Hand-over after the customer visit

The customer supplies a large toy company that reopens its contract every year. For the next round they want a remote-controlled interactive toy robot: a little astronaut with a big head and two legs, for children from six up. They expect 100,000 a year in several colour schemes, and must change colours between runs without new tools. Bought-in items have to be kinds that several makers sell.

On smooth indoor floors and table tops it drives at 0.15 m/s or more and turns on the spot. It also shuffles, soles flat, with one foot at least 3 mm ahead of the other. The child poses the arms, and they stay put. The face glows in colours around two eyes that stay dark. The robot records speech, plays it back and answers a touch on the crown.

One charge gives an hour of play at a mean draw of 1.3 W. Charging is from 5 V through USB-C, with plug bodies up to 12.5 x 6.5 mm, and the toy must not run meanwhile.

The gift box leaves 170 mm in height, 150 in width and 110 in depth, everything included. The limit on mass is 300 g. The robot must stay upright on a 10 degree tilt, whichever way it faces. It must survive drops from 850 mm, and nothing a child can grip may come off under a 90 N pull (EN 71-1). The electrics fall under EN 62115.

The handset exists already and hangs on the robot's back by a quarter-turn key. The key needs a 9 mm round hole with two notches, 14 mm across in all and 3.2 mm wide.

The maker is a toy moulding plant with hand assembly. Its tool room builds plain open-and-shut tools and accepts side actions only now and then. The assembly line has screwdrivers and small hand presses, but no welding.

# The design

I start with what the robot does on the floor, because that decides the legs. I plan on 240 g, so it weighs 2.35 N. With so large a head I expect the centre of mass about 67 mm above the floor. A 10 degree tilt then moves the weight 67 x tan 10 = 12 mm sideways, so the wheels need more than 12 mm on each side of the middle. A drop from 850 mm brings 2.35 x 0.85 = 2.0 J.

**Feet that roll**

Real walking loses early. The hips can't sit much higher than 31.5 mm in a figure this squat. A 20 degree swing each way gives steps of 2 x 31.5 x sin 20 = 22 mm, so 0.15 m/s needs seven steps a second, each with the weight thrown over one foot. I put a driven wheel in each foot instead, on a 35 mm track. Two motors let it turn on the spot. Steering a wheel instead would need a second motor anyway.

The driven wheels stand 8 mm ahead of the centre of mass and the idlers 27.5 mm behind the driven wheels. The tyres carry 19.5/27.5 = 71% of the weight. To turn on the spot they must drag the idlers sideways. At a friction of 0.3 that takes 0.68 x 0.3 x 27.5 = 5.6 mN m, or 0.16 N at each tyre, and a tyre with a friction of 1 can hold about 0.8 N.

The short lead has a price: braking above 8/67 x 9.81 = 1.2 m/s² rocks the robot forward. The controller ramps over 0.2 s, which is 0.86 m/s². A skid under each toe, 0.6 mm above the floor and 16.5 mm ahead of the axle, catches a harder stop after 2 to 3 degrees.

An 030 can motor gives 0.6 mN m at 9,000 rpm. On an 18 mm tyre, 0.15 m/s is 159 rpm, so the reduction must stay below 57:1. A crown stage of 8:28 and one spur stage of 8:30 give only 13:1 and 0.65 m/s, too fast for a table top. A second 8:30 stage brings 49.2:1, 183 rpm and 0.17 m/s. At 60% efficiency the wheel gets 0.6 x 49.2 x 0.6 = 18 mN m. The tyre slips at about 0.83 N x 9 mm = 7.5 mN m, so a blocked robot spins its wheels and doesn't stall. A worm would do the reduction in one step, but it locks when a child pushes the robot along. This train turns from the wheel.

The motor lies lengthwise. Between the knee journals and the outer wall there are about 19 mm, and the can alone is 18.6 long. That is why the first stage is a crown gear. The pinion, crown and middle gears are nylon and the output gear is acetal, all in module 0.4. At the current limit the wheel torque is 30 mN m, or 5 N on the output gear's 6 mm pitch radius. With 2.4 mm of face and a form factor of 0.35 that is about 15 MPa. A two-piece case keeps most hair out; it is open where the output gear dips into the sole.

**Hips that keep the soles flat**

A plain hinge at each hip would tip the foot with the leg: 8 degrees over the 27.5 mm wheelbase lifts one wheel by 3.8 mm. So each leg hangs on two parallel links, 15 mm from pin to pin. An 8 degree swing moves a foot 2.1 mm, and one foot gets 4.2 mm ahead of the other.

Links under a standing body are unstable, and it would fall forward or back to their stops. A pin on one left link therefore runs in a slotted eye on a right one, midway between the two hip pins. When one leg goes forward the other must go back, and the torso stays between them. Pulsing the wheels in turn makes the shuffle, so there is no hip motor.

The links are acetal and run on two 2 x 24 mm steel pins. The pins press into a hip frame, which also carries the cell. Hip and knee bearings are 9 to 10 mm long with 0.1 mm of play. The gap between leg and torso opens from 0.7 mm inside to 1.3 mm outside, so that this play can't make them rub.

**Arms that stay where they are put**

A 6 g arm needs at most 0.06 N x 33.5 mm = 2 mN m to hold it. Detents would allow only fixed poses, so I squeeze a 6 x 1.5 O-ring by 17% in the shoulder bore. I estimate 60 mN m of friction, still to be tested. The acetal pivot has a 10.6 mm flange behind an 8.5 mm bore. In a straight 90 N pull its weakest section, beside the 4.2 mm eye, carries 90/(2.8 x 4) = 8 MPa. The mitt hangs on two thinner lugs of the arm, which carry 90/(2 x 2.1 x 1.2) = 18 MPa. A sideways pull bends both and has to be tested.

**The head and what must stay on it**

The head splits into front and rear, since a left and right split would run through the face. The face is a smoked polycarbonate visor, an opal polystyrene diffuser and a white reflector tray, clamped together by four screws. Six RGB lamps sit on a board at the back of the tray, 18.6 mm behind the diffuser. Opaque plugs reach from the visor to the diffuser and keep the eyes dark. The speaker is in the left ear and the microphone in the right, nearly 100 mm apart. A copper foil under the crown pad senses touch.

The antenna is the easiest thing to pull. A common wire antenna has no foot to hold it by, and one made to order would tie us to a single maker. So the plant moulds a square PVC foot, 7 x 6 x 1.2 mm, onto the PVC sleeve of a bought antenna, in a plain tool that parts along the wire. A straight 90 N pull shears that joint with 90/(3.14 x 2.6 x 1.2) = 9 MPa, so the foot's grip has to pass a test at 90 N before release; if it slips, the foot must be thicker. The channel's 1.2 mm lips, which hold the foot down, still have to be worked out. The foot lies in a channel of the port panel, and the panel hooks onto two rails in the rear shell. The antenna is off centre, so in a straight upward pull one rail takes about 71 N. With a lever of at most 1.9 mm on a root 7.5 x 2 mm, that is 27 MPa.

The USB recess, 14.2 x 8.4 mm, clears the plug. The cell is a 3.7 V, 0.4 Ah pouch: 1.48 Wh / 1.3 W = 1.1 h. It lies between foam pads in the torso with 0.6 mm to swell. The charger holds the load off. Cell, motor and button wires climb through the hollow neck. The motor leads are clipped to the gear cases and cross the hips with slack, and the leads to the rear shell have loops.

**Moulding and putting together**

At 100,000 a year the body shells are injection moulded, in ABS with walls of 1.4 to 1.7 mm. Each half draws straight off its seam, where a 0.7 mm tongue lies behind a lip. Only the hip frame and the shoulder pivot need slides. White and black areas are separate pieces, so a new colour is only new pellets. Motors, cell, speaker, switches and O-rings are common sizes.

The gear cases are closed first, then the legs. Both legs go on the hip pins, the frame is pressed down on them, and the cell is stuck on. The chest is screwed to the frame, the arms are pushed into forks on the chest, and the back closes the torso. The handset's socket plate then hides two of the torso's screws, and its own screw lies under a sticker in the keyhole. The head closes last.

**Against the note**

- Speed: 0.17 m/s at the motor's rated 3.7 V, so met there; with a nearly empty cell, to be tested, and geared down less if it falls under 0.15. Turning on the spot: met by the sum above.
- Shuffle: met, 4.2 mm at the stops against 3 asked.
- Size: met for the robot, 154 high of 170 and 132 wide of 150 with the antenna, and about 92 deep of 110. The handset isn't drawn; its room in the box has to be worked out.
- Mass: met, 240 g of 300 by estimate.
- Tilt: met by estimate without the handset; to be tested with it on the back. Sideways the robot holds to atan(17.5/67) = 14.6 degrees, facing uphill to atan(19.5/67) = 16.2. Facing downhill it leans on its skids, 24.5 mm ahead of the centre of mass, and holds to about 18.
- An hour of play: 1.1 h at 1.3 W, to be tested with an aged cell. Below 0.35 Ah it falls short, and the cell must be larger.
- USB-C: met, a recess of 14.2 x 8.4 mm for plugs of 12.5 x 6.5. No running on charge: met, as the charger cuts the load in any switch position. The handset's key: met, a 9 mm hole with notches 14 mm across and 3.2 wide.
- Colours: met, as no moulding has two colours.
- Common bought parts: to be confirmed for the antenna's right-angled form, for the 2 x 24 mm pins, which are longer than ISO 2338 lists at that diameter, for the motors' short knurled shafts, for the cell's 5C rating and for the 6.5 mm heads of the knee screws; met for the rest.
- Arms that hold, an even glow, speech and touch: to be tested.
- Drop, 90 N pull, with the grip of the antenna's foot, and EN 62115: to be tested on moulded pieces.

Some weak spots remain. There is no slip clutch, so a child who presses the robot down and shoves it loads the gear teeth. That load has to be worked out before release, and a clutch added if the teeth can't bear it. There are no encoders, so moves are timed and drift. The arms have no stop of their own and meet the head. Fifty screws are a lot of handwork, but without welding they are what holds. To change the cell, the head has to come off before the torso, because two torso screws sit in the neck.

design.py (build123d, millimetres) builds the pieces and their assembly, and ends with product, the parts list, where each made piece names the folder of its shop programs. Its other words: bodies: what moves as one, the first standing still; joins: how the copies of a body hold; joints: a tree, each at 0 in the pose drawn; holds_by: the pair that keeps a setting, or hand, or load; stops: copies that meet at the end of a range; loops: pins that close a linkage; couples: gears, screws, belts and cables; rolls: how it runs on the floor; cables: drawn only; order: each copy with the way it comes from, and how far; show: about six seconds of the product at work; along: threaded on before the wire is fixed; yearly: how many are made in a year; spec: the ratings, loads, sizes and flows of such a product; drives: what moves each axis. Part 1 of 3:

FILE: design.py
"""A remote-controlled toy with one geared motor in each foot, legs on parallelogram links and arms posed by hand.
The shells are drawn where they stand on the robot (z up, face to -y, its left at +x); arm pieces are drawn about the shoulder."""
import math
from bisect import bisect
from functools import cache
from itertools import accumulate

from build123d import *


# ---- Mouldings and screws
DRAFT, BORE_DRAFT = 0.75, 0.55
SKIN_DRAFT = math.tan(math.radians(0.9))
HEAD_WALL, TORSO_WALL, LEG_WALL, ARM_WALL = 1.7, 1.6, 1.4, 1.4
FIT = 0.1  # a side, between a trim piece and its window
SCREW_D, SCREW_HEAD_D, PILOT_D, CLEAR_D = 2.0, 3.8, 1.6, 2.3  # 2 mm tapping screws
BOSS_D, WELL_D, WELL_WALL, WELL_FLOOR = 4.4, 4.3, 1.1, 1.4
TUBE_D = WELL_D + 2 * WELL_WALL
LAP_H, LAP_LIP, LAP_PLAY = 0.7, 0.8, 0.06  # at a seam, the inner part of one wall laps behind the lip of the other
CRUSH = 0.03  # a thin rib is drawn so far into what it grips
BOARD_T = 1.2
FAR = 90  # beyond every shell


# ---- Skins. A row is (z, x0, x1, y0, y1, fullness of the low half, of the high half, seam); the rows steer a smooth curve.
def centred(rows):
    return tuple((z, -half, half, *rest) for z, half, *rest in rows)


HEAD = ("y", centred((
    (64.5, 6, -6, 6, 3, 3, 0), (64.5, 28, -24, 21, 3.5, 3, 0), (67.5, 41, -37, 34, 4.5, 3, 0), (74, 46, -41.5, 43, 5.5, 3, 0),
    (88, 47.5, -43, 48, 5.5, 3, 0), (104, 48.5, -44, 49, 5, 3, 0), (120, 49, -43.5, 46.5, 4.5, 3, 0), (132, 45.5, -42, 41, 4, 3, 0),
    (142, 38.5, -35.5, 32, 3.5, 3, -7), (147.5, 28.5, -26, 22, 3, 3, -7), (149.5, 15, -17, 8, 3, 3, -7), (149.5, 5, -12, -2, 3, 3, -7))))
TORSO = ("y", centred((
    (19, 24, -19, 19, 2.5, 3, 0), (24, 28, -24, 22.5, 2.5, 3, 0), (32, 30.5, -28, 24.5, 2.6, 3, 0), (42, 29.5, -29, 24.5, 2.7, 3, 0),
    (52, 28, -26.5, 24.5, 2.8, 3, 0), (60, 27, -23.5, 23.5, 3, 3, 0), (64, 26.5, -21, 22, 3, 3, 0), (64.3, 22, -17, 17, 3, 3, 0), (64.3, 8, -5, 5, 3, 3, 0))))
FOOT_X = 17.5  # seam of leg and shoe, and the track of the wheels
LEG = ("x", tuple((*row, FOOT_X) for row in (
    (1.3, 14.5, 20.5, -6, 6, 3, 3), (1.3, 8, 27, -24, 24, 4, 4), (1.3, 4, 31.5, -32.5, 30, 4, 4), (4, 2.5, 33.2, -33.8, 32, 4, 4), (10, 2.7, 33.2, -33.3, 32, 4, 4),
    (13, 3, 33.2, -31, 30.5, 4, 4), (13.3, 3.3, 33, -25.5, 27.5, 4, 4), (17, 3.5, 33, -28.6, 27, 4, 4), (22, 4, 32.3, -25.5, 26, 4, 3.6),
    (28, 4.5, 31, -22.5, 23, 4, 3.2), (33, 5, 29.8, -19.5, 20, 4, 3), (38, 5, 28.5, -16, 16, 4, 3))))
ARM = ("y", tuple((*row, 0) for row in (
    (-33.5, 7, 10, -1.5, 1.5, 2.5, 2.5), (-33.5, 3, 13.5, -6.5, 6.5, 2.6, 2.6), (-30.5, 0.4, 17.3, -10.5, 10.5, 3, 3), (-22, 0, 18, -11, 11, 3, 3),
    (-13, 0, 16.3, -10, 10, 3, 3), (-4, 0, 13.8, -8, 8, 3, 3), (3, 0, 10.6, -7, 7, 3, 3), (6, 0.6, 7.4, -4.5, 4.5, 2.6, 2.6), (6, 3, 5, -1, 1, 2.5, 2.5))))

# ---- Legs and shoes
CROTCH_Z, CROTCH_HALF, HIP_SLANT = 23, 5, 26
HIP_GAP, LEG_SLANT = 0.7, 24.8  # the gap opens to 1.3 at the outside, where the play of the links lifts the leg by 0.9 at most
SHOE_TOP, SHOE_SIDE, SHOE_SIDE_INNER, SHOE_DIP, SHOE_RISE = 13.4, 6.6, 4.9, 17, 23.5
SHOE_SCREWS, LEG_SCREW = [(-27.3, 7.5), (27, 7.5)], (-19.6, 23.1)
LUG_T, LUG_DEPTH, LUG_NEAR, LUG_FAR = 1.3, 7, {-1: 22, 1: 22.7}, 24.5
STUDS = [(-14, 8.3, 7.4, 33.9), (0, 7.5, 8.6, 34.6), (14, 8.3, 7.4, 33.9)]  # y, z, diameter, tip
STUD_BACK = 31
SKID, SKID_GAP = -25, 0.6  # a hard stop rocks the robot onto a skid under each toe, and that unloads the tyres
WIRE_GAP = (24, -5.5, 5, 7)  # x, y, width, length of the motor leads' way over the hip

# ---- Hips: two links a leg
HIP_Z, KNEE_Z, LINK_Y, HIP_SWING = 31.5, 16.5, 8, 8
LINK_X, LINK_T, LINK_W, KNEE_W, LINK_HUB = 0.6, 2.4, 7.5, 6, 10.2
LINK_TAPER = math.asin((LINK_W - KNEE_W) / 2 / (HIP_Z - KNEE_Z))
JOURNAL_D, JOURNAL_END, KNEE_BOSS_D, BEARING_PLAY, LEAD_IN = 5, 12.6, 7.6, 0.1, 0.3
PIN_D, PIN_L, TIE_PIN_D, TIE_ARM_W, TIE_EYE_W, RUN = 2, 24, 3.6, 6.4, 7.2, 0.2
FRAME_WALL, FRAME_FOOT, FRAME_TOP, FRAME_HALF, FRAME_SIDE, FRAME_RIM = 1.6, 30.7, 38.4, 12.5, 12.4, 45
FRAME_SCREW, FRAME_SEAT, THROAT = (15.6, 36.3), FRAME_WALL - FRAME_HALF, 1.88

# ---- Wheel drive: 8:28 crown, 8:30 and 8:30 spur. The driven wheel stands 8 ahead of the centre of mass and carries 70% of the weight; the motor lies behind it.
MODULE, PINION_Z, CROWN_Z, GEAR_Z, SHIFT, BACKLASH = 0.4, 8, 28, 30, 0.45, 0.08
RATIO = CROWN_Z / PINION_Z * (GEAR_Z / PINION_Z) ** 2
CENTRES = 7.72  # the pinions are shifted out; 0.05 under the sum, since the gears push apart by their play on the pins
WHEEL_D, RIM_D, TYRE_W, TYRE_STRETCH, BEAD_W, BEAD_H, IDLER_D, IDLER_W = 18, 15, 2.6, 0.03, 0.8, 0.3, 8, 3
WHEEL_ROOM = WHEEL_D + 1.6  # the tyre grows by 0.4 on its rim
AXLE, IDLER, CROWN = (-8.5, WHEEL_D / 2), (19, IDLER_D / 2), (-7.55, 18)  # y, z
MIDDLE_WAY = math.atan2(CROWN[1] - AXLE[1], CROWN[0] - AXLE[0]) + math.acos(math.dist(AXLE, CROWN) / 2 / CENTRES)
MIDDLE = (AXLE[0] + CENTRES * math.cos(MIDDLE_WAY), AXLE[1] + CENTRES * math.sin(MIDDLE_WAY))
CASE_X, CASE_BACK, CASE_WALL, CASE_FLOOR = 21.8, 19.2, 1.1, 5.3  # the case parts on the motor's axis
CROWN_X, MIDDLE_X, OUTPUT_X, LOW_ROOF, HIGH_ROOF = 24.1, 25.2, 26.95, 26.85, 29.45
CROWN_R, CROWN_FACE, CROWN_TOOTH, CROWN_DISC, CROWN_FLOAT, GEAR_W, OUTPUT_W = 6.7, 1.05, 0.92, 0.9, 0.07, 1.5, 2.4
GEAR_PIN_D, GEAR_PIN_L, GEAR_PIN_X, PIN_SEAT = 1.5, 10, 20.2, 22  # each pin lies captive in two blind holes
GATE_AT, GATE_SINK = (3.4, 0), 0.3  # a dimple in the middle gear sinks its gate's scar
AXLE_D, AXLE_L, AXLE_X, AXLE_POINT, PRESS = 2, 16, 14, 0.3, 0.05
AXLE_COLLAR, COLLAR_D, STUB_D, STUB_END = (CASE_BACK - FIT, 22.6), 2.4, 3.6, 30.8  # the axle runs on its collar and on the output gear's stub
MOTOR_D, MOTOR_FLATS, MOTOR_L, MOTOR_NOSE_D, MOTOR_NOSE, MOTOR_SHAFT_D, MOTOR_TAG = 15.5, 12, 18.6, 5, 1.2, 1.5, 4.8  # 030 can
MOTOR_Y, PINION_Y, PINION_W, PINION_CAP, CRADLE_END = 1.3, -0.1, 2.5, 0.6, 13
CRADLE_TOP, CLIP_Y = CROWN[1] + MOTOR_D / 2 + CASE_WALL + 0.05, (10, 12.5)  # the clip grips the motor's leads
CASE_MOUNT, CASE_SCREW, CASE_PEGS, CASE_LUG, MOUNT_SEAT = (9.5, 6.9), (3.4, 6.6), [(-14.6, 24.2), (-0.2, 4.9)], 2.2, 20
LEG_SCREW_SEAT, CASE_EAR = CASE_X - CASE_WALL - WELL_FLOOR, 1.2

# ---- Torso
NECK_HALF, NECK_DEPTH, NECK_FLANGE, NECK_FLANGE_T, NECK_GRIP, NECK_TOP = 14, 10, 17, 2.4, 66.55, 73.5
NECK_RIB_X, NECK_LAND = 16.4, 64.64  # the head's floor lies on two lands, and its ribs wedge under the flange
BELLY_SCREW, NECK_SCREW, SPIGOT_D, SPIGOT_H = (14, 42.5), (9.6, 69.6), 3.8, 0.8
COLLAR = [(-16, 66, 0), (-16, 63.5, 0), (-11.6, 60.3, 6), (-7, 52, 8), (7, 52, 8), (11.6, 60.3, 6), (16, 63.5, 0), (16, 66, 0)]
COLLAR_BACK, COLLAR_SCREW, COLLAR_SLOT = -15, (4.6, 57.8), (60, 13, 1.2)
YOKE = [(22, 61.5), (20, 56.5), (17.8, 52.3), (15, 48.8), (11.5, 47.3), (6, 46.9)]
BELLY_LINE_Z, BELLY_LINE_X = 36.6, 17
BUTTON_Z, BUTTON_W, BUTTON_R, BUTTON_FACE, BUTTON_SEAT = 39.5, 11.8, 4, -28.7, -25
BUTTON_BOARD_Y, BUTTON_BOARD, BUTTON_BOARD_HOLES = -18.6, (21, 20.6), [(-7.8, 7.8), (7.8, -7.8)]
TACT_W, TACT_BODY, TACT_H, TACT_TRAVEL = 6, 3.5, 4.3, 0.25  # 6 x 6 x 4.3 tactile switch
KEY_FLOAT, KEY_FLANGE_T = 0.3, 1  # a key floats under its seat, so that it never holds its switch down
PACK_Z, PACK_W, PACK_H, PACK_FACE, PACK_FLOOR, PACK_LUG = 43.3, 39.4, 21.2, 36, 29.2, (25.6, 34, 41.2, 27)
PLATE_W, PLATE_H, PLATE_T, KEY_D, KEY_W, KEY_H = 35.5, 17.3, 1.5, 9, 14, 3.2  # quarter-turn socket for the handset
STIRRUP_D, STIRRUP_FLOOR, STIRRUP_DRAFT, DETENT_H, PLATE_RIB_X = 12.6, 3.3, 2.5, 0.3, 9
PLATE_SEAT, COVER_D, COVER_T = PACK_FLOOR + 1.6, 8.4, 0.2  # a sticker hides the plate's screw
PACK_SCREW, PACK_SEAT, PACK_SEAT_D = (13.5, 50.2), 21.8, 4.6  # a flat seat in the curved back, half raised and half sunk
CELL, CELL_Y, CELL_SWELL, CELL_PAD, FOAM_T = (20, 31, 8), 5, 0.6, (16, 22, 2), 1  # 802030 pouch cell between two foam pads
CELL_TOP = FRAME_TOP + FOAM_T + CELL[2]

# ---- Arms
SHOULDER, SHOULDER_TILT, ARM_POSE, ARM_SWING = (27.7, 57.5), 7, 10, (83.3, 84.2)  # swung forward or back, the arm lies against the head
CUFF = {-1: [(-3, -11.8, 0), (4.6, -11.8, 1.5), (5.8, -17.6, 1.3), (11.8, -17.6, 1.3), (12.8, -10.3, 1.5), (21, -10.3, 0)],
        1: [(-3, -11.8, 0), (2.2, -11.8, 1.5), (6, -16, 2.5), (11.6, -16, 2.5), (15, -10.3, 1.5), (21, -10.3, 0)]}
CUFF_LINE = (8.7, -15.6, 9, 0.5)  # x, z, length, width
ARM_SCREW, MITT_SCREW, GRIP, GRIP_D, GRIP_MOUTH, CUFF_LUG_T = (5.4, 0), (11, -22), (4.2, -26.8), 4.2, 2.0, 1.2
PIVOT_D, PIVOT_FLANGE_D, PIVOT_CORE_D, TONGUE_T, TONGUE_W, TONGUE_PEG_D, PRONG_H = 8.3, 10.6, 3.2, 4, 7, 4, 2.6
RING_BORE, RING_CORD, RING_X, SADDLE, FLANGE_T = 6, 1.5, -5.3, (-6.8, -4), 2  # O-ring 6 x 1.5, squeezed 17%

# ---- Head
SEAM_JOG, SEAM_TOP_Y = 137.2, -7
HEAD_SCREWS, HEAD_JOINT_Y = [(36, 132.5), (34, 72)], -18.5
VISOR = [(-40.6, 78.8, 8.5), (40.6, 78.8, 8.5), (40.6, 125.9, 8.5), (0, 130.4, 260), (-40.6, 125.9, 8.5)]
VISOR_SEAT, VISOR_EAR, DIFFUSER_T, TRAY_LIP = -32, 1.4, 1.0, 1.6
VISOR_SCREWS = [(sx * 20, z) for sx in (1, -1) for z in (74.6, 133)]
EYE, EYE_W, EYE_H, EYE_FACE, EYE_TURN, EYE_SEAT = (21.4, 102.8), 8.4, 15.4, -43.4, 4, -39.6
PANEL_HALF, PANEL_LOW, PANEL_START, GROOVE_W, GROOVE_DEPTH = 22.2, 104.8, 12, 0.8, 0.6
BROW = [(29.3, 127.5, 0), (29.3, 132.3, 4), (PANEL_HALF, 137.6, 4)]
PANEL_TAB, PANEL_STEP, CHIN_LINE = (28, 124.5, 5.2), (120.4, 36), (24.5, 76.3, 11)
EAR_AXIS, EAR_R, EAR_STRETCH, EAR_BACK, TAB_T, TAB_HALF, TAB_OUT = (-3.5, 101.7), 24.5, 8.5, 40, 1.4, 5, 3.2
EAR_FACE = [(24.2, 46.8), (21, 48.9), (20.2, 48.9), (19.6, 49.9), (16.8, 51.4), (16.2, 51.4)]  # radius, x
EAR_TIP, EAR_CEILING, EAR_RIB_PITCH, EAR_SLOT_PITCH, EAR_SLOT = 52.5, 49.9, 6.8, 5.6, (9, 2.1, 59)
SPEAKER_TAGS, SPEAKER_PAD_D, SPEAKER_PAD_T, SPEAKER_PAD_GAP = (10, 2), 7, 1.5, 1  # foam, squeezed by a third
SPEAKER_D, SPEAKER_H, SPEAKER_SEAT, STRAP_HALF, STRAP_W, STRAP_T = 28, 5, 48.3, 16.9, 8, 1.4
STRAP_X = SPEAKER_SEAT - SPEAKER_H - SPEAKER_PAD_GAP
MIC_D, MIC_H, BOOT_D, BOOT_H, BOOT_FLOOR, BOOT_GRIP = 6, 2.7, 8.6, 4.6, 1.2, 0.4
PAD_HALF, PAD_Y, PAD_R, PAD_TOP, PAD_SPHERE, PAD_BASE, PAD_CEILING = 20.5, (-24, 16.5), 11, 150.8, 100, 141.8, 148.7
PAD_TAB_Y, PAD_TAB_T, FOIL_D, FOIL_T = (-15, 7), 2, 15, 0.2
ANTENNA, ANTENNA_D, ANTENNA_ROOT, ANTENNA_Z, ANTENNA_TIP = (-12, 19.4), 2.6, 139.8, 152.4, -79
ANTENNA_FOOT = (7, 6, 1.2)  # it lies in a channel
TRAY_Z, TRAY_BACK, TRAY_WALL, TRAY_BOSS = 103.5, -11, 1.3, 6.6
TRAY_PLATE = [(-36, 85, 4), (36, 85, 4), (36, 121, 4), (0, 123, 200), (-36, 121, 4)]
LAMP_PITCH, TRAY_WINDOWS = (26, 16), [(-25.5, 12), (0, 21.4), (25.5, 12)]  # x and width of each window
FACE_BOARD, FACE_BOARD_HOLES = (64, 24), [(-14.5, 0), (14.5, 0)]
MAIN_BOARD_Y, MAIN_BOARD, MAIN_BOARD_RISE, MAIN_BOARD_HOLES = -2, (52, 43), 3.5, [(sx * 22.5, sz * 14.5) for sx in (1, -1) for sz in (1, -1)]
USB_Z, USB_RECESS, USB_MOUTH_Y, USB_SHELL, USB_H = 126.8, (14.2, 8.4, 3), 39.6, (8.94, 3.16), 6.5  # USB Type-C receptacle; the recess takes a plug's body of 12.5 x 6.5
CHARGE_LAMP, LAMP_TUBE_D, LAMP_SKIN = (12.8, USB_Z), 3.6, 0.95  # the charge lamps shine up a white tube and through a thin spot
CONTROL_Z, CONTROL_H, CONTROL_SEAT, CONTROL_FACE = 114.7, 8.4, 43, 47.6
SLIDER_X, SLIDER_TRAVEL, KEY_X, MODE_KEY_W = 11.3, 2, -13.3, 11.2
SWITCH_BODY, SWITCH_KNOB = (12.6, 4.4, 5), (2, 4.5)  # three-position slide switch
PORT_BOARD_Y, PORT_BOARD_Z, PORT_BOARD, PORT_BOARD_HOLES = USB_MOUTH_Y - USB_H, 117, (46, 29), [(-19, 7), (19, 7), (0, -9.3)]
PANEL_LUG_W, PANEL_LUG_T = 6, 1.6
RAIL_X, RAIL_Z, RAIL_T, RAIL_END, HOOK_X, HOOK_Y, HOOK_JAW = 19, 140.6, 2, 19.4, 20.3, 13.5, 5  # the top of the port panel hooks onto two rails

# ---- Wiring. A terminal is (kind, x, y, turn, ways) on its board: a JST or U.FL socket, or holes for soldered wires.
WIRE_D, TERMINAL_PITCH, TERMINAL_HEIGHT = 0.8, {"ZH": 1.5, "PH": 2, "U.FL": 0, "holes": 2.5}, {"ZH": 4.5, "PH": 6, "U.FL": 1.25, "holes": 0}
MAIN_TERMINALS = {"left motor": ("ZH", -15.2, -14.2, 0, 2), "right motor": ("ZH", -8.8, -14.2, 0, 2), "button": ("ZH", -2.4, -14.2, 0, 2), "supply": ("PH", 8, -14, 0, 3),
                  "face": ("ZH", -13.5, 15, 0, 3), "speaker": ("ZH", -23, 7, 90, 2), "microphone": ("ZH", 22.4, -3.4, 90, 2), "touch": ("ZH", -6.6, 14.6, 180, 2), "antenna": ("U.FL", 23.2, 7.4, 0, 1)}
PORT_TERMINALS = {"cell": ("PH", -7.6, -10.9, 180, 3), "main": ("holes", -18, -8, 270, 3)}
FACE_TERMINAL, BUTTON_TERMINAL = ("holes", -7.5, 0, 90, 3), ("holes", 3.5, 8, 0, 2)


# ======== Features. An axis names the pull; u and v are the other two of x, y, z, in that order.
def spot(axis, u, v, h):
    return Vector({"x": (h, u, v), "y": (u, h, v), "z": (u, v, h)}[axis])


def rect(u, v, w, h, r=0):
    return span(u - w / 2, u + w / 2, v - h / 2, v + h / 2, r)


def span(u0, u1, v0, v1, r=0):
    (u0, u1), (v0, v1) = sorted((u0, u1)), sorted((v0, v1))
    return [(u0, v0, r), (u1, v0, r), (u1, v1, r), (u0, v1, r)]


def flipped(corners, s=-1):
    return [(s * u, v, r) for u, v, r in corners][::s]


def outline(axis, h, corners, grow=0):
    """A closed sketch through corners (u, v, radius), which run anticlockwise, grown all round."""
    runs = []
    for k, (u, v, r) in enumerate(corners):
        p = Vector(u, v)
        a, b = (p - Vector(*corners[k - 1][:2])).normalized(), (Vector(*corners[(k + 1) % len(corners)][:2]) - p).normalized()
        turn = math.atan2(a.cross(b).Z, a.dot(b))
        out = Vector(a.Y + b.Y, -a.X - b.X).normalized()
        p += out * (grow / math.cos(turn / 2))
        r = max(r + math.copysign(1, turn) * grow, 0.2) if r else 0
        leg, bulge = r * abs(math.tan(turn / 2)), math.copysign(r / math.cos(turn / 2) - r, turn)
        runs.append([spot(axis, q.X, q.Y, h) for q in (p - a * leg, p - out * bulge, p + b * leg)])
    edges = []
    for run, after in zip(runs, runs[1:] + runs[:1]):
        if (run[0] - run[2]).length > 1e-6:
            edges.append(Edge.make_three_point_arc(*run))
        if (run[2] - after[0]).length > 1e-6:
            edges.append(Edge.make_line(run[2], after[0]))
    return Wire(edges)


def pad(axis, corners, root, tip, grow=0, draft=DRAFT):
    """A drafted extrusion that has the sketch's size at its tip, and widens toward its root."""
    if not draft:
        return Solid.extrude(Face(outline(axis, root, corners, grow)), spot(axis, 0, 0, tip - root))
    wider = abs(root - tip) * math.tan(math.radians(draft))
    return Solid.make_loft([outline(axis, root, corners, grow + wider), outline(axis, tip, corners, grow)], ruled=True)


def block(axis, corners, start, end, grow=0):
    return pad(axis, corners, start, end, grow, 0)


def narrowing(axis, corners, root, tip, grow=0):
    """A drafted extrusion that has the sketch's size at its root."""
    return pad(axis, corners, root, tip, grow - abs(root - tip) * math.tan(math.radians(DRAFT)))


def post(axis, at, d, root, tip, draft=DRAFT):
    """A round boss or core pin, d across at its tip."""
    base, high = Plane(spot(axis, *at, root), z_dir=spot(axis, 0, 0, tip - root)), abs(tip - root)
    return Solid.make_cone(d / 2 + high * math.tan(math.radians(draft)), d / 2, high, base) if draft else Solid.make_cylinder(d / 2, high, base)


def hole(axis, at, d, start, end):
    return post(axis, at, d, start, end, 0)


def pilot(axis, at, mouth, end):
    """A deep hole for a tapping screw: it cores the boss out, and has its size where the thread grips."""
    return post(axis, at, PILOT_D - 2 * (abs(end - mouth) - 3) * math.tan(math.radians(BORE_DRAFT)), mouth, end, BORE_DRAFT)


def bar(a, b, w):
    """The sketch of a rib from a to b."""
    n = Vector(a[1] - b[1], b[0] - a[0]).normalized() * (w / 2)
    return [(p[0] + s * n.X, p[1] + s * n.Y, 0) for p, s in ((a, -1), (b, -1), (b, 1), (a, 1))]


def stroke(path, w):
    """The sketch of a groove along an open path of corners."""
    sides = {1: [], -1: []}
    for k, (u, v, r) in enumerate(path):
        ways = [(Vector(*q[:2]) - Vector(*p[:2])).normalized() for p, q in zip(path, path[1:])][max(k - 1, 0):k + 1]
        turn = math.atan2(ways[0].cross(ways[-1]).Z, ways[0].dot(ways[-1]))
        out = Vector(ways[0].Y + ways[-1].Y, -ways[0].X - ways[-1].X).normalized() * (w / 2 / math.cos(turn / 2))
        for s in sides:
            sides[s].append((u + s * out.X, v + s * out.Y, r and r + s * math.copysign(w / 2, turn)))
    return sides[1] + sides[-1][::-1]


def both(*places):
    return [(s * u, v) for u, v in places for s in (1, -1)]


def terminal_pins(terminal):
    kind, x, y, turn, ways = terminal
    step = Vector(TERMINAL_PITCH[kind], 0).rotate(Axis.Z, turn)
    return [(x + step.X * (k - (ways - 1) / 2), y + step.Y * (k - (ways - 1) / 2)) for k in range(ways)]


def blend(rows, t):
    """The row at t, 0 to 1, on the cubic B-spline that the rows steer."""
    spans = len(rows) - 3
    knots, k = [0] * 3 + list(range(spans + 1)) + [spans] * 3, min(int(t * spans), spans - 1)
    row = list(rows[k:k + 4])
    for level in (1, 2, 3):
        for j in range(3, level - 1, -1):
            f = (t * spans - knots[j + k]) / (knots[j + k + 4 - level] - knots[j + k])
            row[j] = [(1 - f) * p + f * q for p, q in zip(row[j - 1], row[j])]
    return row[3]


def on_skin(form, side, t, angle):
    """A point of the half on that side of the seam; the skin leans in from the seam all round, for draft."""
    pull, rows = form
    z, x0, x1, y0, y1, low, high, seam = blend(rows, t)
    (a0, a1), deep = ((x0, x1), (y0, y1)) if pull == "y" else ((y0, y1), (x0, x1))
    n, c, s = (low, high)[side > 0], math.cos(angle), math.sin(angle)
    reach = (abs(c) ** n + max(s, 0) ** n) ** (-1 / n)
    depth = abs(deep[side > 0] - seam) * reach * s
    widest, middle = max(r[2] - r[1] if pull == "y" else r[4] - r[3] for r in rows) / 2, (rows[0][0] + rows[-1][0]) / 2
    across = (a0 + a1) / 2 + (a1 - a0) / 2 * reach * c * (1 - SKIN_DRAFT * depth / widest)
    return spot(pull, across, z - SKIN_DRAFT * depth * (z - middle) / (rows[-1][0] - middle), seam + side * depth)


@cache
def stations(form, side, fine=300):
    """Where the sections lie: at even steps along the skin, since a loft through uneven ones bulges."""
    rings = [[on_skin(form, side, i / fine, math.pi * k / 4) for k in range(5)] for i in range(fine + 1)]
    run = [0, *accumulate(sum((q - p).length for p, q in zip(a, b)) for a, b in zip(rings, rings[1:]))]
    steps = 4 * (len(form[1]) - 2)
    marks = [(bisect(run, s := run[-1] * k / steps) - 1, s) for k in range(1, steps)]
    return [0, *((i + (s - run[i]) / (run[i + 1] - run[i])) / fine for i, s in marks), 1]


@cache
def skin(form, side, inset=0):
    """One half of a shell's outer body, or of the body that lies inset under it, lofted up z. It runs a little past the seam."""
    past, small, sections = 0.18, 1e-4, []
    angles = [-past, *(math.pi * k / 20 for k in range(21)), math.pi + past]
    for t in stations(form, side):
        points = []
        for a in angles:
            up = on_skin(form, side, min(t + small, 1), a) - on_skin(form, side, max(t - small, 0), a)
            along = on_skin(form, side, t, a + small) - on_skin(form, side, t, a - small)
            points.append(on_skin(form, side, t, a) - along.cross(up).normalized() * (inset * side * (1 if form[0] == "y" else -1)))
        if t in (0, 1):
            points = [Vector(p.X, p.Y, points[1].Z) for p in points]
        sections.append(Wire([Edge.make_spline(points, parameters=angles), Edge.make_line(points[-1], points[0])]))
    return Solid.make_loft(sections)


def beside(axis, at, side):
    """All that lies on one side of a seam."""
    return block(axis, span(-FAR, FAR, -FAR, 2 * FAR), at, at + side * FAR)


def surface(form, side, x, z):
    """The place on a skin, and its outward normal, straight before or behind (x, z)."""
    hits = skin(form, side).find_intersection_points(Axis((x, side * FAR, z), (0, -side, 0)))
    return max(hits, key=lambda hit: side * hit[0].Y)


def cored(form, side, at, mouth):
    """A pilot hole that runs down its boss to the wall, so that the skin doesn't sink."""
    place, out = surface(form, side, *at)
    return pilot("y", at, mouth, place.Y - side * (1.1 + PILOT_D / 2 * math.sqrt(1 - out.Y ** 2)) / abs(out.Y))


@cache
def seam_face(form, at, inset):
    """The section at the seam of the body that lies inset under the skin."""
    face = (skin(form, -1, inset) & Face(outline(form[0], at, span(-FAR, FAR, -FAR, 2 * FAR)))).faces()[0]
    if form == TORSO:
        face = (face & Face(outline("y", at, hip_vee(), -inset))).faces()[0]
    return face


def lap(form, wall, side, zones, at=0):
    """Within the zones: the tongues of the half on the low side of a seam, or the rebates that they enter in the other."""
    outer, inner, high, grow = (LAP_LIP + LAP_PLAY, wall - 0.04, LAP_H, 0) if side < 0 else (LAP_LIP, wall + 0.2, LAP_H + FIT, 0.3)
    ring = Face(seam_face(form, at, outer).outer_wire(), [seam_face(form, at, inner).outer_wire()])
    strips = [strip for zone in zones for strip in (ring & Face(outline(form[0], at, zone, grow))).faces()]
    return [Solid.extrude(strip.translate(spot(form[0], 0, 0, -0.2)), spot(form[0], 0, 0, high + 0.2)) for strip in strips]


def join_lap(side, strips):
    add(strips, mode=Mode.ADD if side < 0 else Mode.SUBTRACT)


def mirrored(piece):
    with BuildPart() as p:
        add(piece)
        mirror(about=Plane.YZ, mode=Mode.REPLACE)
    return p.part


def cut(*tools):
    add(list(tools), mode=Mode.SUBTRACT)


def keep(body):
    add(body, mode=Mode.INTERSECT)


# ======== Legs
def hip_level(x):
    return CROTCH_Z + (x - CROTCH_HALF) * math.tan(math.radians(HIP_SLANT))


def under_hip(drop):
    """All that lies more than drop under the slanting top of the left leg."""
    slant = math.radians(LEG_SLANT)
    top = lambda x: (x, CROTCH_Z - HIP_GAP + (x - CROTCH_HALF) * math.tan(slant) - drop / math.cos(slant), 0)
    return block("y", [(-10, -FAR, 0), (FAR, -FAR, 0), top(FAR), top(-10)], -FAR, FAR)


def above_shoe(side, grow=0):
    """The leg's share of the skin: it dips into the shoe at the sides."""
    low = SHOE_SIDE if side > 0 else SHOE_SIDE_INNER
    edge = [(SHOE_DIP, low, 3), (SHOE_RISE, SHOE_TOP, 2), (45, SHOE_TOP, 0), (45, 50, 0)]
    return narrowing("x", edge + flipped(edge), FOOT_X - side, FOOT_X + side * 22, grow)


def shoe_lugs(side):
    """Two deep ribs hang from the leg into the shoe, each with an eye on one of the shoe's screws."""
    lugs, near, r = [], LUG_NEAR[side], BOSS_D / 2
    for y, z in SHOE_SCREWS:
        s, y, boss = (1 if y > 0 else -1), abs(y), (r if side > 0 else TUBE_D / 2) + 0.25
        eye = [(y - r - 0.7, z - r, r), (y + r, z - r, r), (y + r, z + r + 0.6, 1.6), (LUG_FAR - 0.3, SHOE_TOP - 1.5, 0), (near + 0.3, SHOE_TOP - 1.5, 0), (near + 0.3, z + 0.6, 0)]
        rib = [(near, z, 0), (y - boss, z, 0), (y - boss, z + boss - 0.6, 0), (LUG_FAR, SHOE_TOP - 1.7, 0), (LUG_FAR, SHOE_TOP + 0.6, 0), (near, SHOE_TOP + 0.6, 0)]
        lugs += [block("x", flipped(eye, s), FOOT_X, FOOT_X + side * LUG_T), narrowing("x", flipped(rib, s), FOOT_X, FOOT_X + side * LUG_DEPTH)]
    return lugs


def lug_shelves(side):
    return [pad("x", span(s * (LUG_NEAR[side] - 0.1), s * 35, SHOE_TOP - 4, SHOE_TOP + 1.3), FOOT_X + side * 20, FOOT_X) for s in (1, -1)]


def knee_bores(grow=0):
    return [post("x", (s * LINK_Y, KNEE_Z), JOURNAL_D + BEARING_PLAY + 2 * grow, 0, JOURNAL_END - RUN, BORE_DRAFT) for s in (1, -1)]


def leg_boss(d, root, tip):
    """It is joined to the shin."""
    (y, z), r = LEG_SCREW, d / 2
    return pad("x", span(-30, y + r, z - r, z + r, r - 0.1), root, tip)


def leg_lap(side):
    return lap(LEG, LEG_WALL, side, [span(s * 20, s * 30, SHOE_TOP + 2, top) for s, top in ((1, 26), (-1, 19.5))], FOOT_X)


@cache
def make_leg_inner_left():
    ear = CASE_X - CASE_WALL
    with BuildPart() as room:
        add(skin(LEG, -1, LEG_WALL))
        keep(under_hip(LEG_WALL))
        cut(*lug_shelves(-1))
        cut(*[post("x", (s * LINK_Y, KNEE_Z), KNEE_BOSS_D, 0, JOURNAL_END - RUN) for s in (1, -1)])
        cut(post("x", CASE_MOUNT, BOSS_D, 0, FOOT_X + 1, BORE_DRAFT), post("x", AXLE, 3, 0, AXLE_X - 0.15), leg_boss(TUBE_D, 0, FOOT_X + 1))
    with BuildPart() as roof:  # it reaches over the outer half
        add(skin(LEG, 1, LEG_WALL + FIT))
        keep(under_hip(0))
        cut(under_hip(LEG_WALL), beside("x", FOOT_X, -1))
        x, y, w, length = WIRE_GAP
        cut(block("x", rect(y, HIP_Z, length, 20), x - w / 2, FAR))
    with BuildPart() as p:
        add(skin(LEG, -1))
        keep(above_shoe(-1))
        keep(under_hip(0))
        cut(beside("x", FOOT_X, 1))
        cut(room.part)
        add(roof.part)
        join_lap(-1, leg_lap(-1))
        add([*shoe_lugs(-1), hole("x", CASE_MOUNT, BOSS_D - 0.1, FOOT_X - 1, MOUNT_SEAT)])
        add([hole("x", LEG_SCREW, WELL_D + 1.3, FOOT_X - 1, ear), hole("x", LEG_SCREW, SPIGOT_D, ear, CASE_X - FIT)])
        add([hole("x", (s * LINK_Y, KNEE_Z), KNEE_BOSS_D - 0.6, LINK_X + LINK_T + FIT, 5) for s in (1, -1)])
        cut(*knee_bores())
        cut(*[hole("x", at, CLEAR_D, FOOT_X - 2, FOOT_X + 1) for at in SHOE_SCREWS])
        cut(post("x", LEG_SCREW, WELL_D - 0.3, 0, LEG_SCREW_SEAT, BORE_DRAFT), hole("x", LEG_SCREW, CLEAR_D, FOOT_X, CASE_X), pilot("x", CASE_MOUNT, MOUNT_SEAT, 4.6))
    return p.part


@cache
def make_leg_outer_left():
    boss = CASE_X + CASE_EAR
    with BuildPart() as room:
        add(skin(LEG, 1, LEG_WALL))
        cut(*lug_shelves(1), leg_boss(BOSS_D, 40, boss))
    with BuildPart() as p:
        add(skin(LEG, 1))
        keep(above_shoe(1))
        keep(under_hip(0))
        cut(beside("x", FOOT_X, -1))
        cut(room.part)
        join_lap(1, leg_lap(1))
        add(shoe_lugs(1))
        for y, z, d, tip in STUDS:
            add([hole("x", (y, z), d, STUD_BACK, tip - 1.4), post("x", (y, z), d - 2.2, tip - 1.4, tip, math.degrees(math.atan2(1.1, 1.4)))])
            cut(hole("x", (y, z), d - 3.8, tip - 0.3, tip + 1))
        cut(*[hole("x", at, CLEAR_D, FOOT_X - 1, FOOT_X + 2) for at in SHOE_SCREWS], pilot("x", LEG_SCREW, boss, boss + 4.9))
    return p.part


def stud_notches():
    return [post("x", (y, z), d + FIT, FOOT_X + 8, tip + 1) for y, z, d, tip in STUDS]


def stud_land():
    """Under the middle stud the notch would leave a knife edge."""
    return pad("x", rect(STUDS[1][0], 2.5, 4.4, 3), 40, STUD_BACK + FIT)


def wheel_slots():
    return [block("z", rect(FOOT_X, y, w + 1.2, length), 0, 3.6) for y, w, length in ((AXLE[0], TYRE_W, 15.2), (IDLER[0], IDLER_W - 0.7, IDLER_D + 1))]


@cache
def shoe_left(side):
    """Toe, sole and heel. The screws go in from the inner side."""
    wall, face = FOOT_X + side * 20, FOOT_X + side * LUG_T
    with BuildPart() as room:
        add(skin(LEG, side, LEG_WALL))
        cut(pad("x", span(IDLER[0] - 2.1, IDLER[0] + 2.1, -3, IDLER[1] + 2.1, 2), wall, FOOT_X + side * (IDLER_W / 2 + 0.25)))
        for y, z in SHOE_SCREWS:
            r = (BOSS_D if side > 0 else TUBE_D) / 2
            cut(pad("x", span(y - math.copysign(r, y), math.copysign(40, y), z - r, z + r, r - 0.1), wall, face))
    with BuildPart() as p:
        add(skin(LEG, side))
        cut(above_shoe(side, FIT / 2), beside("x", FOOT_X, -side))
        add(hole("x", (SKID, SKID_GAP + IDLER_D / 2), IDLER_D, FOOT_X, FOOT_X + side * TYRE_W / 2))
        cut(room.part)
        join_lap(side, lap(LEG, LEG_WALL, side, [span(-40, -17.5, 0, SHOE_TOP - 0.9), span(24.5, 40, 0, SHOE_TOP - 0.9)], FOOT_X))
        cut(*wheel_slots(), post("x", IDLER, PIN_D + FIT, FOOT_X, FOOT_X + side * (PIN_L / 2 + RUN), BORE_DRAFT))
        if side > 0:
            cut(*stud_notches(), stud_land())
            cut(*[pilot("x", at, face, face + depth) for at, depth in zip(SHOE_SCREWS, (10, 9.3))])
            cut(post("x", AXLE, GEAR_ROOM - 0.15, FOOT_X, HIGH_ROOF + RUN, 0.5))  # room for the output gear
        else:
            cut(*[post("x", at, WELL_D, wall, face - WELL_FLOOR) for at in SHOE_SCREWS])
            cut(*[hole("x", at, CLEAR_D, face - 2, FOOT_X) for at in SHOE_SCREWS])
    return p.part


def make_shoe_inner_left():
    return shoe_left(-1)


def make_shoe_outer_left():
    return shoe_left(1)


def make_leg_inner_right():
    return mirrored(make_leg_inner_left())


def make_leg_outer_right():
    return mirrored(make_leg_outer_left())


def make_shoe_inner_right():
    return mirrored(shoe_left(-1))


def make_shoe_outer_right():
    return mirrored(shoe_left(1))


# ======== Wheel drive
GEAR_ROOM, CROWN_ROOM = MODULE * (GEAR_Z + 2) + 0.65, 2 * CROWN_R + 1
GEAR_ROOMS = [(CROWN, CROWN_ROOM, LOW_ROOF), (MIDDLE, GEAR_ROOM, LOW_ROOF), (AXLE, GEAR_ROOM, HIGH_ROOF), (MIDDLE, 5, HIGH_ROOF)]
PINION_ROOM, PINION_END = 4.7, PINION_Y - PINION_W - PINION_CAP - 0.3


def along_motor(d, start, end, side, flats=MOTOR_D):
    """One half of a round about the motor's axis, between its flats."""
    return hole("y", (CASE_X, CROWN[1]), d, start - 1, end + 1) & narrowing("x", span(start, end, 0, FAR), CASE_X, CASE_X + side * flats / 2)


def cradle(side):
    """Half of the motor's sleeve and of the pinion's, and the pockets in them."""
    d, flats, rear, wall = MOTOR_D + FIT, MOTOR_FLATS + FIT, MOTOR_Y + MOTOR_L + FIT, 2 * CASE_WALL
    sleeve = [along_motor(d + wall, MOTOR_Y - FIT - CASE_WALL, CRADLE_END, side, flats + wall), along_motor(PINION_ROOM + wall, PINION_END - CASE_WALL * (side < 0), MOTOR_Y, side)]
    if side < 0:  # an arm reaches back to the motor's end stop
        sleeve.append(block("x", span(CRADLE_END - 1, rear + CASE_WALL, CROWN[1] - 2.5, CROWN[1] + 2.5), CASE_X - flats / 2 + 1.8, CASE_X - flats / 2 - CASE_WALL))
    pocket = [along_motor(d, MOTOR_Y - FIT, rear, side, flats), along_motor(MOTOR_NOSE_D + 0.05, MOTOR_Y - MOTOR_NOSE - FIT, MOTOR_Y + 1, side), along_motor(PINION_ROOM, PINION_END, MOTOR_Y, side)]
    return sleeve, pocket


def gear_pin_holes():
    return [hole("x", at, GEAR_PIN_D + 0.05, GEAR_PIN_X - 0.05, GEAR_PIN_X + GEAR_PIN_L + 0.05) for at in (CROWN, MIDDLE)]


def case_foot(end):
    return block("x", span(CASE_PEGS[1][0] - 2.6, CASE_MOUNT[0] + 3.3, 3.4, CROWN[1] - MOTOR_D / 2 - 0.3, 0.8), CASE_X, end)


def case_ear(end):
    """The leg's upper screw clamps it."""
    (y, z), r = LEG_SCREW, 2.95
    return block("x", [(y - r, z - r, r), (MIDDLE[0], z - 3.4, 0), (CROWN[0] - 4.5, z - 1, 0), (CROWN[0] - 4.5, z + r, 0), (y - r, z + r, r)], CASE_X, end)


def case_hollows():
    return [hole("x", at, GEAR_ROOM, CASE_BACK + CASE_WALL, CASE_X) for at in (MIDDLE, AXLE)]


@cache
def make_gear_case_inner_left():
    sleeve, pocket = cradle(-1)
    with BuildPart() as p:
        add([hole("x", at, d + 2 * CASE_WALL + 0.25, CASE_BACK, CASE_X) for at, d, roof in GEAR_ROOMS[:3]])
        cut(block("x", span(-30, 30, -5, 3.2), 0, 30))
        add([*sleeve, case_foot(CASE_BACK), case_ear(CASE_X - CASE_WALL), post("x", CASE_SCREW, BOSS_D, CASE_BACK, CASE_X - 4.4)])
        keep(under_hip(LEG_WALL + FIT))
        cut(post("x", AXLE, WHEEL_ROOM, 10, CASE_BACK), pad("x", span(-1, MOTOR_Y + 0.7, 8, 13.2), 10, CASE_BACK), *pocket)
        cut(*case_hollows())
        add([post("x", AXLE, COLLAR_D + 2.2, CASE_BACK + 0.5, AXLE_COLLAR[1] - FIT), *[post("x", at, 3.6, CASE_BACK + 0.5, PIN_SEAT) for at in (CROWN, MIDDLE)]])
        with BuildPart(mode=Mode.PRIVATE) as rest:  # the middle gear lies on it, beside the crown gear
            add(post("x", MIDDLE, 4, CASE_BACK + 0.5, MIDDLE_X - FIT))
            cut(post("x", CROWN, 2 * CENTRES - 0.3, HIGH_ROOF, PIN_SEAT + 0.6))
        add(rest.part)
        cut(*gear_pin_holes(), hole("x", AXLE, COLLAR_D + BEARING_PLAY, 18, 26))
        cut(hole("x", CASE_MOUNT, CLEAR_D, 18, 22), hole("x", CASE_MOUNT, BOSS_D, 18, MOUNT_SEAT), hole("x", LEG_SCREW, SPIGOT_D + FIT, 18, 22), hole("x", LEG_SCREW, WELL_D + 1.4, 18, CASE_X - CASE_WALL))
        cut(*[hole("x", at, 1.7, 18, 22) for at in CASE_PEGS], pilot("x", CASE_SCREW, CASE_X, CASE_X - 4.4))
    return p.part


def wire_clip():
    low, high, root, tip = CRADLE_TOP + WIRE_D, CRADLE_TOP + WIRE_D + 1.1, CASE_X + 1.2, CASE_X + 3.8
    return [block("x", span(*CLIP_Y, CRADLE_TOP - 1.5, high), CASE_X, root), narrowing("x", span(*CLIP_Y, low, high), root, tip), narrowing("x", span(*CLIP_Y, CRADLE_TOP - 1.5, CRADLE_TOP), root, tip)]


def gear_rooms():
    return [post("x", at, d, CASE_X - 1, roof) for at, d, roof in GEAR_ROOMS]


@cache
def make_gear_case_outer_left():
    sleeve, pocket = cradle(1)
    rim = CROWN[0] + CROWN_R
    with BuildPart() as p:
        add([post("x", at, d + 2 * CASE_WALL, CASE_X, roof + CASE_WALL) for at, d, roof in GEAR_ROOMS])
        cut(pad("x", span(-30, 30, -5, CASE_FLOOR), 40, CASE_X - 1))
        add([*sleeve, case_foot(CASE_X + CASE_LUG), case_ear(CASE_X + CASE_EAR), *wire_clip()])
        add([*[post("x", at, 3.4, LOW_ROOF + 0.5, GEAR_PIN_X + GEAR_PIN_L + 0.8) for at in (CROWN, MIDDLE)], hole("x", AXLE, STUB_D + 2.2, HIGH_ROOF, STUB_END)])
        keep(under_hip(LEG_WALL + FIT))
        cut(*pocket, *gear_rooms())
        add(pad("x", span(rim - 1.3, rim + 0.7, CROWN[1] - 0.9, CROWN[1] + 0.9, 0.3), LOW_ROOF + 0.5, CROWN_X + CROWN_DISC + CROWN_FLOAT))  # backs the crown gear where it meshes
        add([hole("x", at, 1.6, CASE_X - 1, CASE_X + 0.5) for at in CASE_PEGS])
        cut(*gear_pin_holes(), hole("x", AXLE, STUB_D + BEARING_PLAY, 25, 32))
        cut(*[hole("x", at, CLEAR_D, 20, CASE_X + CASE_LUG) for at in (CASE_MOUNT, CASE_SCREW)], hole("x", LEG_SCREW, CLEAR_D, 20, CASE_X + CASE_EAR))
    return p.part


def make_gear_case_inner_right():
    return mirrored(make_gear_case_inner_left())


def make_gear_case_outer_right():
    return mirrored(make_gear_case_outer_left())


def half_tooth(teeth, r):
    """Half the angle that a 20 degree tooth spans at radius r; the pinions are shifted out."""
    press, pitch = math.radians(20), MODULE * teeth / 2
    thick, flank = MODULE * (math.pi / 2 + 2 * SHIFT * (teeth == PINION_Z) * math.tan(press)) - BACKLASH / 2, math.acos(min(pitch * math.cos(press) / r, 1))
    return thick / 2 / pitch + math.tan(press) - press - math.tan(flank) + flank


def involute(teeth, turn=0):
    """The sketch of a spur gear with round roots, and a tooth at turn."""
    pitch = MODULE * teeth / 2
    low, (root, tip) = pitch * math.cos(math.radians(20)), (pitch + MODULE * k for k in ((-0.92, 1.3) if teeth == PINION_Z else (-1.35, 1)))
    half, edges = lambda r: half_tooth(teeth, r), []
    for k in range(teeth):
        at = lambda r, angle: Vector(r, 0).rotate(Axis.Z, turn + 360 * k / teeth + math.degrees(angle))
        for s in (-1, 1):
            edges.append(Edge.make_three_point_arc(*[at(r, s * half(r)) for r in (low, (low + tip) / 2, tip)]))
        edges.append(Edge.make_line(at(tip, -half(tip)), at(tip, half(tip))))
        edges.append(Edge.make_three_point_arc(at(low, half(low)), at(root, math.pi / teeth), at(low, 2 * math.pi / teeth - half(low))))
    return Face(Wire(edges))


def make_motor_pinion():
    """It is pressed on until the shaft meets the floor of its bore."""
    with BuildPart() as p:
        extrude(involute(PINION_Z), PINION_W, dir=(0, 0, 1))
        Cylinder(1.2, PINION_W + PINION_CAP, align=(Align.CENTER, Align.CENTER, Align.MIN))
        cut(hole("z", (0, 0), MOTOR_SHAFT_D - PRESS, 0, PINION_W), post("z", (0, 0), MOTOR_SHAFT_D - PRESS, 0, RUN, 45))
    return p.part

def make_crown_gear():
    """Face teeth under the disc, a gap on +x; the pinion above it. At each radius a tooth is the rack that the motor's pinion rolls on there."""
    ratio, root = CROWN_Z / PINION_Z, CROWN_X - CASE_X
    with BuildPart() as tooth:
        for r in (CROWN_R - CROWN_FACE, CROWN_R - 0.08):
            rolls = r / ratio
            slope = math.tan(math.acos(MODULE * PINION_Z / 2 * math.cos(math.radians(20)) / rolls))
            half = lambda z: rolls * (math.pi / PINION_Z - half_tooth(PINION_Z, rolls)) - BACKLASH / 2 + (root + z - rolls) * slope
            with BuildSketch(Plane.YZ.offset(r)):
                side = [(half(-CROWN_TOOTH), -CROWN_TOOTH), (half(-0.25), -0.25), (half(-0.25), 0)]
                Polygon(*side, *[(-u, z) for u, z in side[::-1]], align=None)
        loft(ruled=True)
    with BuildPart() as p:
        Cylinder(CROWN_R, CROWN_DISC, align=(Align.CENTER, Align.CENTER, Align.MIN))
        with PolarLocations(0, CROWN_Z, 180 / CROWN_Z):
            add(tooth.part)
        Cylinder(1.7, CROWN_X - PIN_SEAT - CROWN_FLOAT, align=(Align.CENTER, Align.CENTER, Align.MAX))
        extrude(involute(PINION_Z), LOW_ROOF - CROWN_FLOAT - CROWN_X, dir=(0, 0, 1))
        Hole((GEAR_PIN_D + 0.1) / 2)
    return p.part


def make_middle_gear():
    with BuildPart() as p:
        extrude(involute(GEAR_Z), GEAR_W, dir=(0, 0, 1))
        extrude(involute(PINION_Z), HIGH_ROOF - FIT - MIDDLE_X, dir=(0, 0, 1))
        Hole((GEAR_PIN_D + 0.1) / 2)
        cut(post("z", GATE_AT, 2, 0, GATE_SINK, 20))
    return p.part


def make_output_gear():
    """The axle is pressed in to the floor of its bore."""
    with BuildPart() as p:
        extrude(involute(GEAR_Z), OUTPUT_W, dir=(0, 0, 1))
        Cylinder(STUB_D / 2, STUB_END - OUTPUT_X, align=(Align.CENTER, Align.CENTER, Align.MIN))
        chamfer(p.edges().group_by(Axis.Z)[-1], LEAD_IN)
        cut(hole("z", (0, 0), AXLE_D - PRESS, 0, AXLE_X + AXLE_L - OUTPUT_X))
    return p.part


def make_axle():
    """Knurled under the wheel and the output gear. The wheel is pressed on up to the collar, whose bearing is wider than the knurls."""
    with BuildPart() as p:
        Cylinder(AXLE_D / 2, AXLE_L, align=(Align.CENTER, Align.CENTER, Align.MIN))
        chamfer(p.edges().filter_by(GeomType.CIRCLE), AXLE_POINT)
        add(hole("z", (0, 0), COLLAR_D, *(x - AXLE_X for x in AXLE_COLLAR)))
    return p.part


def rim_line(r):
    """The rim's section, with the bead that keeps the tyre on."""
    return [(r, -BEAD_W / 2 - BEAD_H), (r + BEAD_H, -BEAD_W / 2), (r + BEAD_H, BEAD_W / 2), (r, BEAD_W / 2 + BEAD_H), (r, TYRE_W / 2)]


def make_wheel():
    """The tyre's middle is at z = 0; the short hub faces the gear case."""
    half, bore, hub = TYRE_W / 2, (AXLE_D - PRESS) / 2, AXLE_COLLAR[0] - FOOT_X
    with BuildPart() as p:
        with BuildSketch(Plane.XZ):
            Polygon((bore, -3.2), (2.1, -3.2), (2.2, -0.4), (RIM_D / 2 - 1.2, -0.4), (RIM_D / 2 - 1.1, -half), (RIM_D / 2 - 0.3, -half), (RIM_D / 2, -half + 0.3), *rim_line(RIM_D / 2),
                    (2.2, half), (2.2, hub), (bore, hub), align=None)
        revolve(axis=Axis.Z)
    return p.part


def make_tyre():
    bore = RIM_D * (1 - TYRE_STRETCH) / 2
    with BuildPart() as p:
        with BuildSketch(Plane.XZ) as cord:
            Polygon((bore, -TYRE_W / 2), (WHEEL_D / 2, -TYRE_W / 2), (WHEEL_D / 2, TYRE_W / 2), *rim_line(bore)[::-1], align=None)
            fillet(cord.vertices().group_by(Axis.X)[-1], 0.6)
        revolve(axis=Axis.Z)
    return p.part


def make_idler():
    with BuildPart() as p:
        Cylinder(IDLER_D / 2, IDLER_W)
        fillet(p.edges().filter_by(GeomType.CIRCLE), 0.8)
        Hole((PIN_D + RUN) / 2)
    return p.part


def make_motor():
    with BuildPart() as p:
        with BuildSketch():
            Circle(MOTOR_D / 2)
            Rectangle(MOTOR_FLATS, MOTOR_D, mode=Mode.INTERSECT)
        extrude(amount=-MOTOR_L)
        add([hole("z", (0, 0), MOTOR_NOSE_D, 0, MOTOR_NOSE), hole("z", (0, 0), 4.4, -MOTOR_L, -MOTOR_L - 1.2)])
        add([block("z", rect(2.5, s * MOTOR_TAG, 1.6, 0.3), -MOTOR_L, -MOTOR_L - 1.4) for s in (1, -1)])
        cut(hole("z", (0, 0), MOTOR_SHAFT_D + 0.04, -MOTOR_L, 5))
    return p.part


def make_motor_shaft():
    with BuildPart() as p:
        add(hole("z", (0, 0), MOTOR_SHAFT_D, 0.1 - MOTOR_L, MOTOR_Y - PINION_Y + PINION_W))
        chamfer(p.edges().group_by(Axis.Z)[-1], 0.15)
    return p.part


# ======== Hips
def hip_link(tie=None):
    """Drawn about its hip pin, along x. One link of each leg reaches to the middle: a pin on the left, a slotted eye on the right."""
    drop, face = HIP_Z - KNEE_Z, LINK_X + LINK_T
    top, foot = ((w / 2 * math.cos(LINK_TAPER), z - w / 2 * math.sin(LINK_TAPER)) for w, z in ((LINK_W, 0), (KNEE_W, -drop)))
    with BuildPart() as p:
        with BuildSketch(Plane.YZ.offset(LINK_X)):
            with BuildLine():
                (a, b), (c, d) = both(top), both(foot)
                ThreePointArc(a, (0, LINK_W / 2), b)
                Line(b, d)
                ThreePointArc(d, (0, -drop - KNEE_W / 2), c)
                Line(c, a)
            make_face()
            if tie:
                with Locations((LINK_Y / 2, 0)):
                    SlotCenterToCenter(LINK_Y, TIE_ARM_W if tie == "pin" else TIE_EYE_W)
            if tie == "eye":
                with Locations((LINK_Y + FIT, 0)):
                    SlotCenterToCenter(0.4, TIE_PIN_D + RUN, mode=Mode.SUBTRACT)
        extrude(amount=LINK_T)
        add([post("x", (0, 0), 4.8, face, LINK_HUB), hole("x", (0, 0), 4.8, FIT, LINK_X), post("x", (0, -drop), JOURNAL_D, face, JOURNAL_END, BORE_DRAFT)])
        chamfer(p.edges().group_by(Axis.X)[-1], LEAD_IN)
        if tie == "pin":
            add(hole("x", (LINK_Y, 0), TIE_PIN_D, LINK_X, -face - 0.4))
            chamfer(p.edges().group_by(Axis.X)[0], 0.4)
        cut(hole("x", (0, 0), PIN_D + BEARING_PLAY, 0, 12), pilot("x", (0, -drop), JOURNAL_END, face - 0.6))
        cut(*[post("x", (0, 0), PIN_D + BEARING_PLAY, mouth, mouth + way * LEAD_IN, 45) for mouth, way in ((FIT, 1), (LINK_HUB, -1))])
    return p.part


def make_hip_link():
    return hip_link()


def make_pin_link():
    return hip_link("pin")


def make_slot_link():
    return hip_link("eye")


def pin_seats(s):
    """The frame is pressed down on both hip pins, which pass a throat and are gripped."""
    jaw = [(1.25, FRAME_FOOT - FIT, 0), (THROAT / 2, HIP_Z - 0.4, 0), (THROAT / 2, HIP_Z, 0)]
    ends = s * LINK_HUB, s * (FRAME_SIDE + 1)
    return [Pos(0, y) * (hole("x", (0, HIP_Z), PIN_D - PRESS, *ends) + block("x", jaw + flipped(jaw), *ends)) for y in (LINK_Y, -LINK_Y)]


def make_hip_frame():
    """Two cheeks for the hip pins under a tray for the cell. Its bulkhead is screwed to the chest, and the back is screwed to its two bosses."""
    inner, floor, r, (x, z) = LINK_HUB + FIT, FRAME_TOP - FRAME_WALL, BOSS_D / 2, BELLY_SCREW
    rib = lambda corners, end: pad("y", corners, FRAME_SEAT, end, (FRAME_SEAT - end) * math.tan(math.radians(BORE_DRAFT)), BORE_DRAFT)
    side = [(inner, FRAME_FOOT, 0), (FRAME_SIDE, FRAME_FOOT, 0), (FRAME_SIDE, FRAME_SCREW[1] - 2.6, 0), (FRAME_SCREW[0] + 2.6, FRAME_SCREW[1] - 2.6, 2), (FRAME_SCREW[0] + 2.6, FRAME_RIM, 2)]
    with BuildPart() as p:
        add(block("y", [(inner, floor, 0), *side, *flipped(side), (-inner, floor, 0)], -FRAME_HALF, FRAME_SEAT))
        add(rib(span(-inner - 1, inner + 1, floor, FRAME_TOP + FIT), CELL_Y + CELL[1] / 2 - 1))
        for s in (1, -1):
            add([rib(span(s * inner, s * FRAME_SIDE, FRAME_FOOT, FRAME_TOP + 0.3), FRAME_HALF), rib(span(s * (inner + FIT), s * (FRAME_SIDE - FIT), floor, z + r - 0.3), -0.3)])
            add([pad("y", span(s * (inner + 0.6), s * (x + r), z - r, z + r, 1.5), FRAME_SEAT, -FIT), hole("y", (s * x, z), SPIGOT_D, -1, SPIGOT_H)])
            cut(*pin_seats(s))
        cut(*[hole("y", at, CLEAR_D, -FRAME_HALF, FRAME_SEAT) for at in both(FRAME_SCREW)], *[pilot("y", at, SPIGOT_H, FRAME_SEAT) for at in both(BELLY_SCREW)])
    return p.part


# ======== Torso
def hip_vee():
    vee = [(CROTCH_HALF, CROTCH_Z, 5), (45, hip_level(45), 0), (45, FAR, 0)]
    return vee + flipped(vee)


def over_hips(lift=0):
    """All that lies more than lift above the torso's V-shaped underside."""
    return {side: narrowing("y", hip_vee(), -side, side * 40, 0.02 - lift) for side in (1, -1)}


def at_shoulder(s):
    """x runs out along the shoulder's axis, from the arm's inner face."""
    return Pos(s * SHOULDER[0], 0, SHOULDER[1]) * Rot(0, -s * SHOULDER_TILT, 0)


def crease(form, side, path, above, below, deep):
    """A V-shaped cut along points (x, z) of a skin, which runs out at both ends."""
    spots, wires = [surface(form, side, *p) for p in path], []
    for k, (p, out) in enumerate(spots):
        up = out.cross(spots[min(k + 1, len(spots) - 1)][0] - spots[max(k - 1, 0)][0]).normalized() * -side
        sink = deep if 0 < k < len(spots) - 1 else 0.35 * deep
        wires.append(Wire.make_polygon([p - out * sink, p + up * (1.5 * above) + out * (1.5 * deep - sink), p - up * (1.5 * below) + out * (1.5 * deep - sink)]))
    return Solid.make_loft(wires)


def neck(side):
    land = [(NECK_FLANGE, 63.5, 0), (NECK_FLANGE, NECK_LAND, 0), (NECK_RIB_X - 0.6, NECK_LAND, 0), (NECK_RIB_X - 0.9, 64.35, 0), (NECK_HALF, 64.35, 0)]
    stem = [*land, (NECK_HALF, NECK_GRIP, 0), (NECK_FLANGE, NECK_GRIP, 0), (NECK_FLANGE, NECK_GRIP + NECK_FLANGE_T, 0.5), (NECK_HALF, NECK_GRIP + NECK_FLANGE_T, 0), (NECK_HALF, NECK_TOP, 1)]
    return narrowing("y", stem + flipped(stem), 0, side * NECK_DEPTH)


def neck_room(side):
    return pad("y", span(1.7 - NECK_HALF, NECK_HALF - 1.7, 60, FAR), -side, side * (NECK_DEPTH - 1.5))


def hip_slot(side):
    """The links swing in it; its ends are their stops."""
    swing = math.radians(HIP_SWING) - LINK_TAPER
    end = LINK_Y + (HIP_Z - CROTCH_Z - 0.15) * math.tan(swing) + LINK_W / 2 / math.cos(swing)
    return pad("y", rect(0, CROTCH_Z, 2 * (LINK_X + LINK_T + RUN), 8), -side, side * end)


def torso_openings(side):
    x, y, w, length = WIRE_GAP
    ways = [pad("y", rect(s * x, hip_level(x), w - 1, 7), 1, y - length / 2 + 1.5) for s in (1, -1)] if side < 0 else []
    return [hip_slot(side), *ways, *[at_shoulder(s) * hole("x", (0, 0), PIVOT_D + RUN, s * (SADDLE[0] - 0.2), s * 3) for s in (1, -1)]]


def saddles(side):
    """The shoulders' inner bearings."""
    return [at_shoulder(s) * narrowing("y", span(s * SADDLE[0], s * SADDLE[1], -PIVOT_D, 12), side * 30, 0, 0.3) for s in (1, -1)]
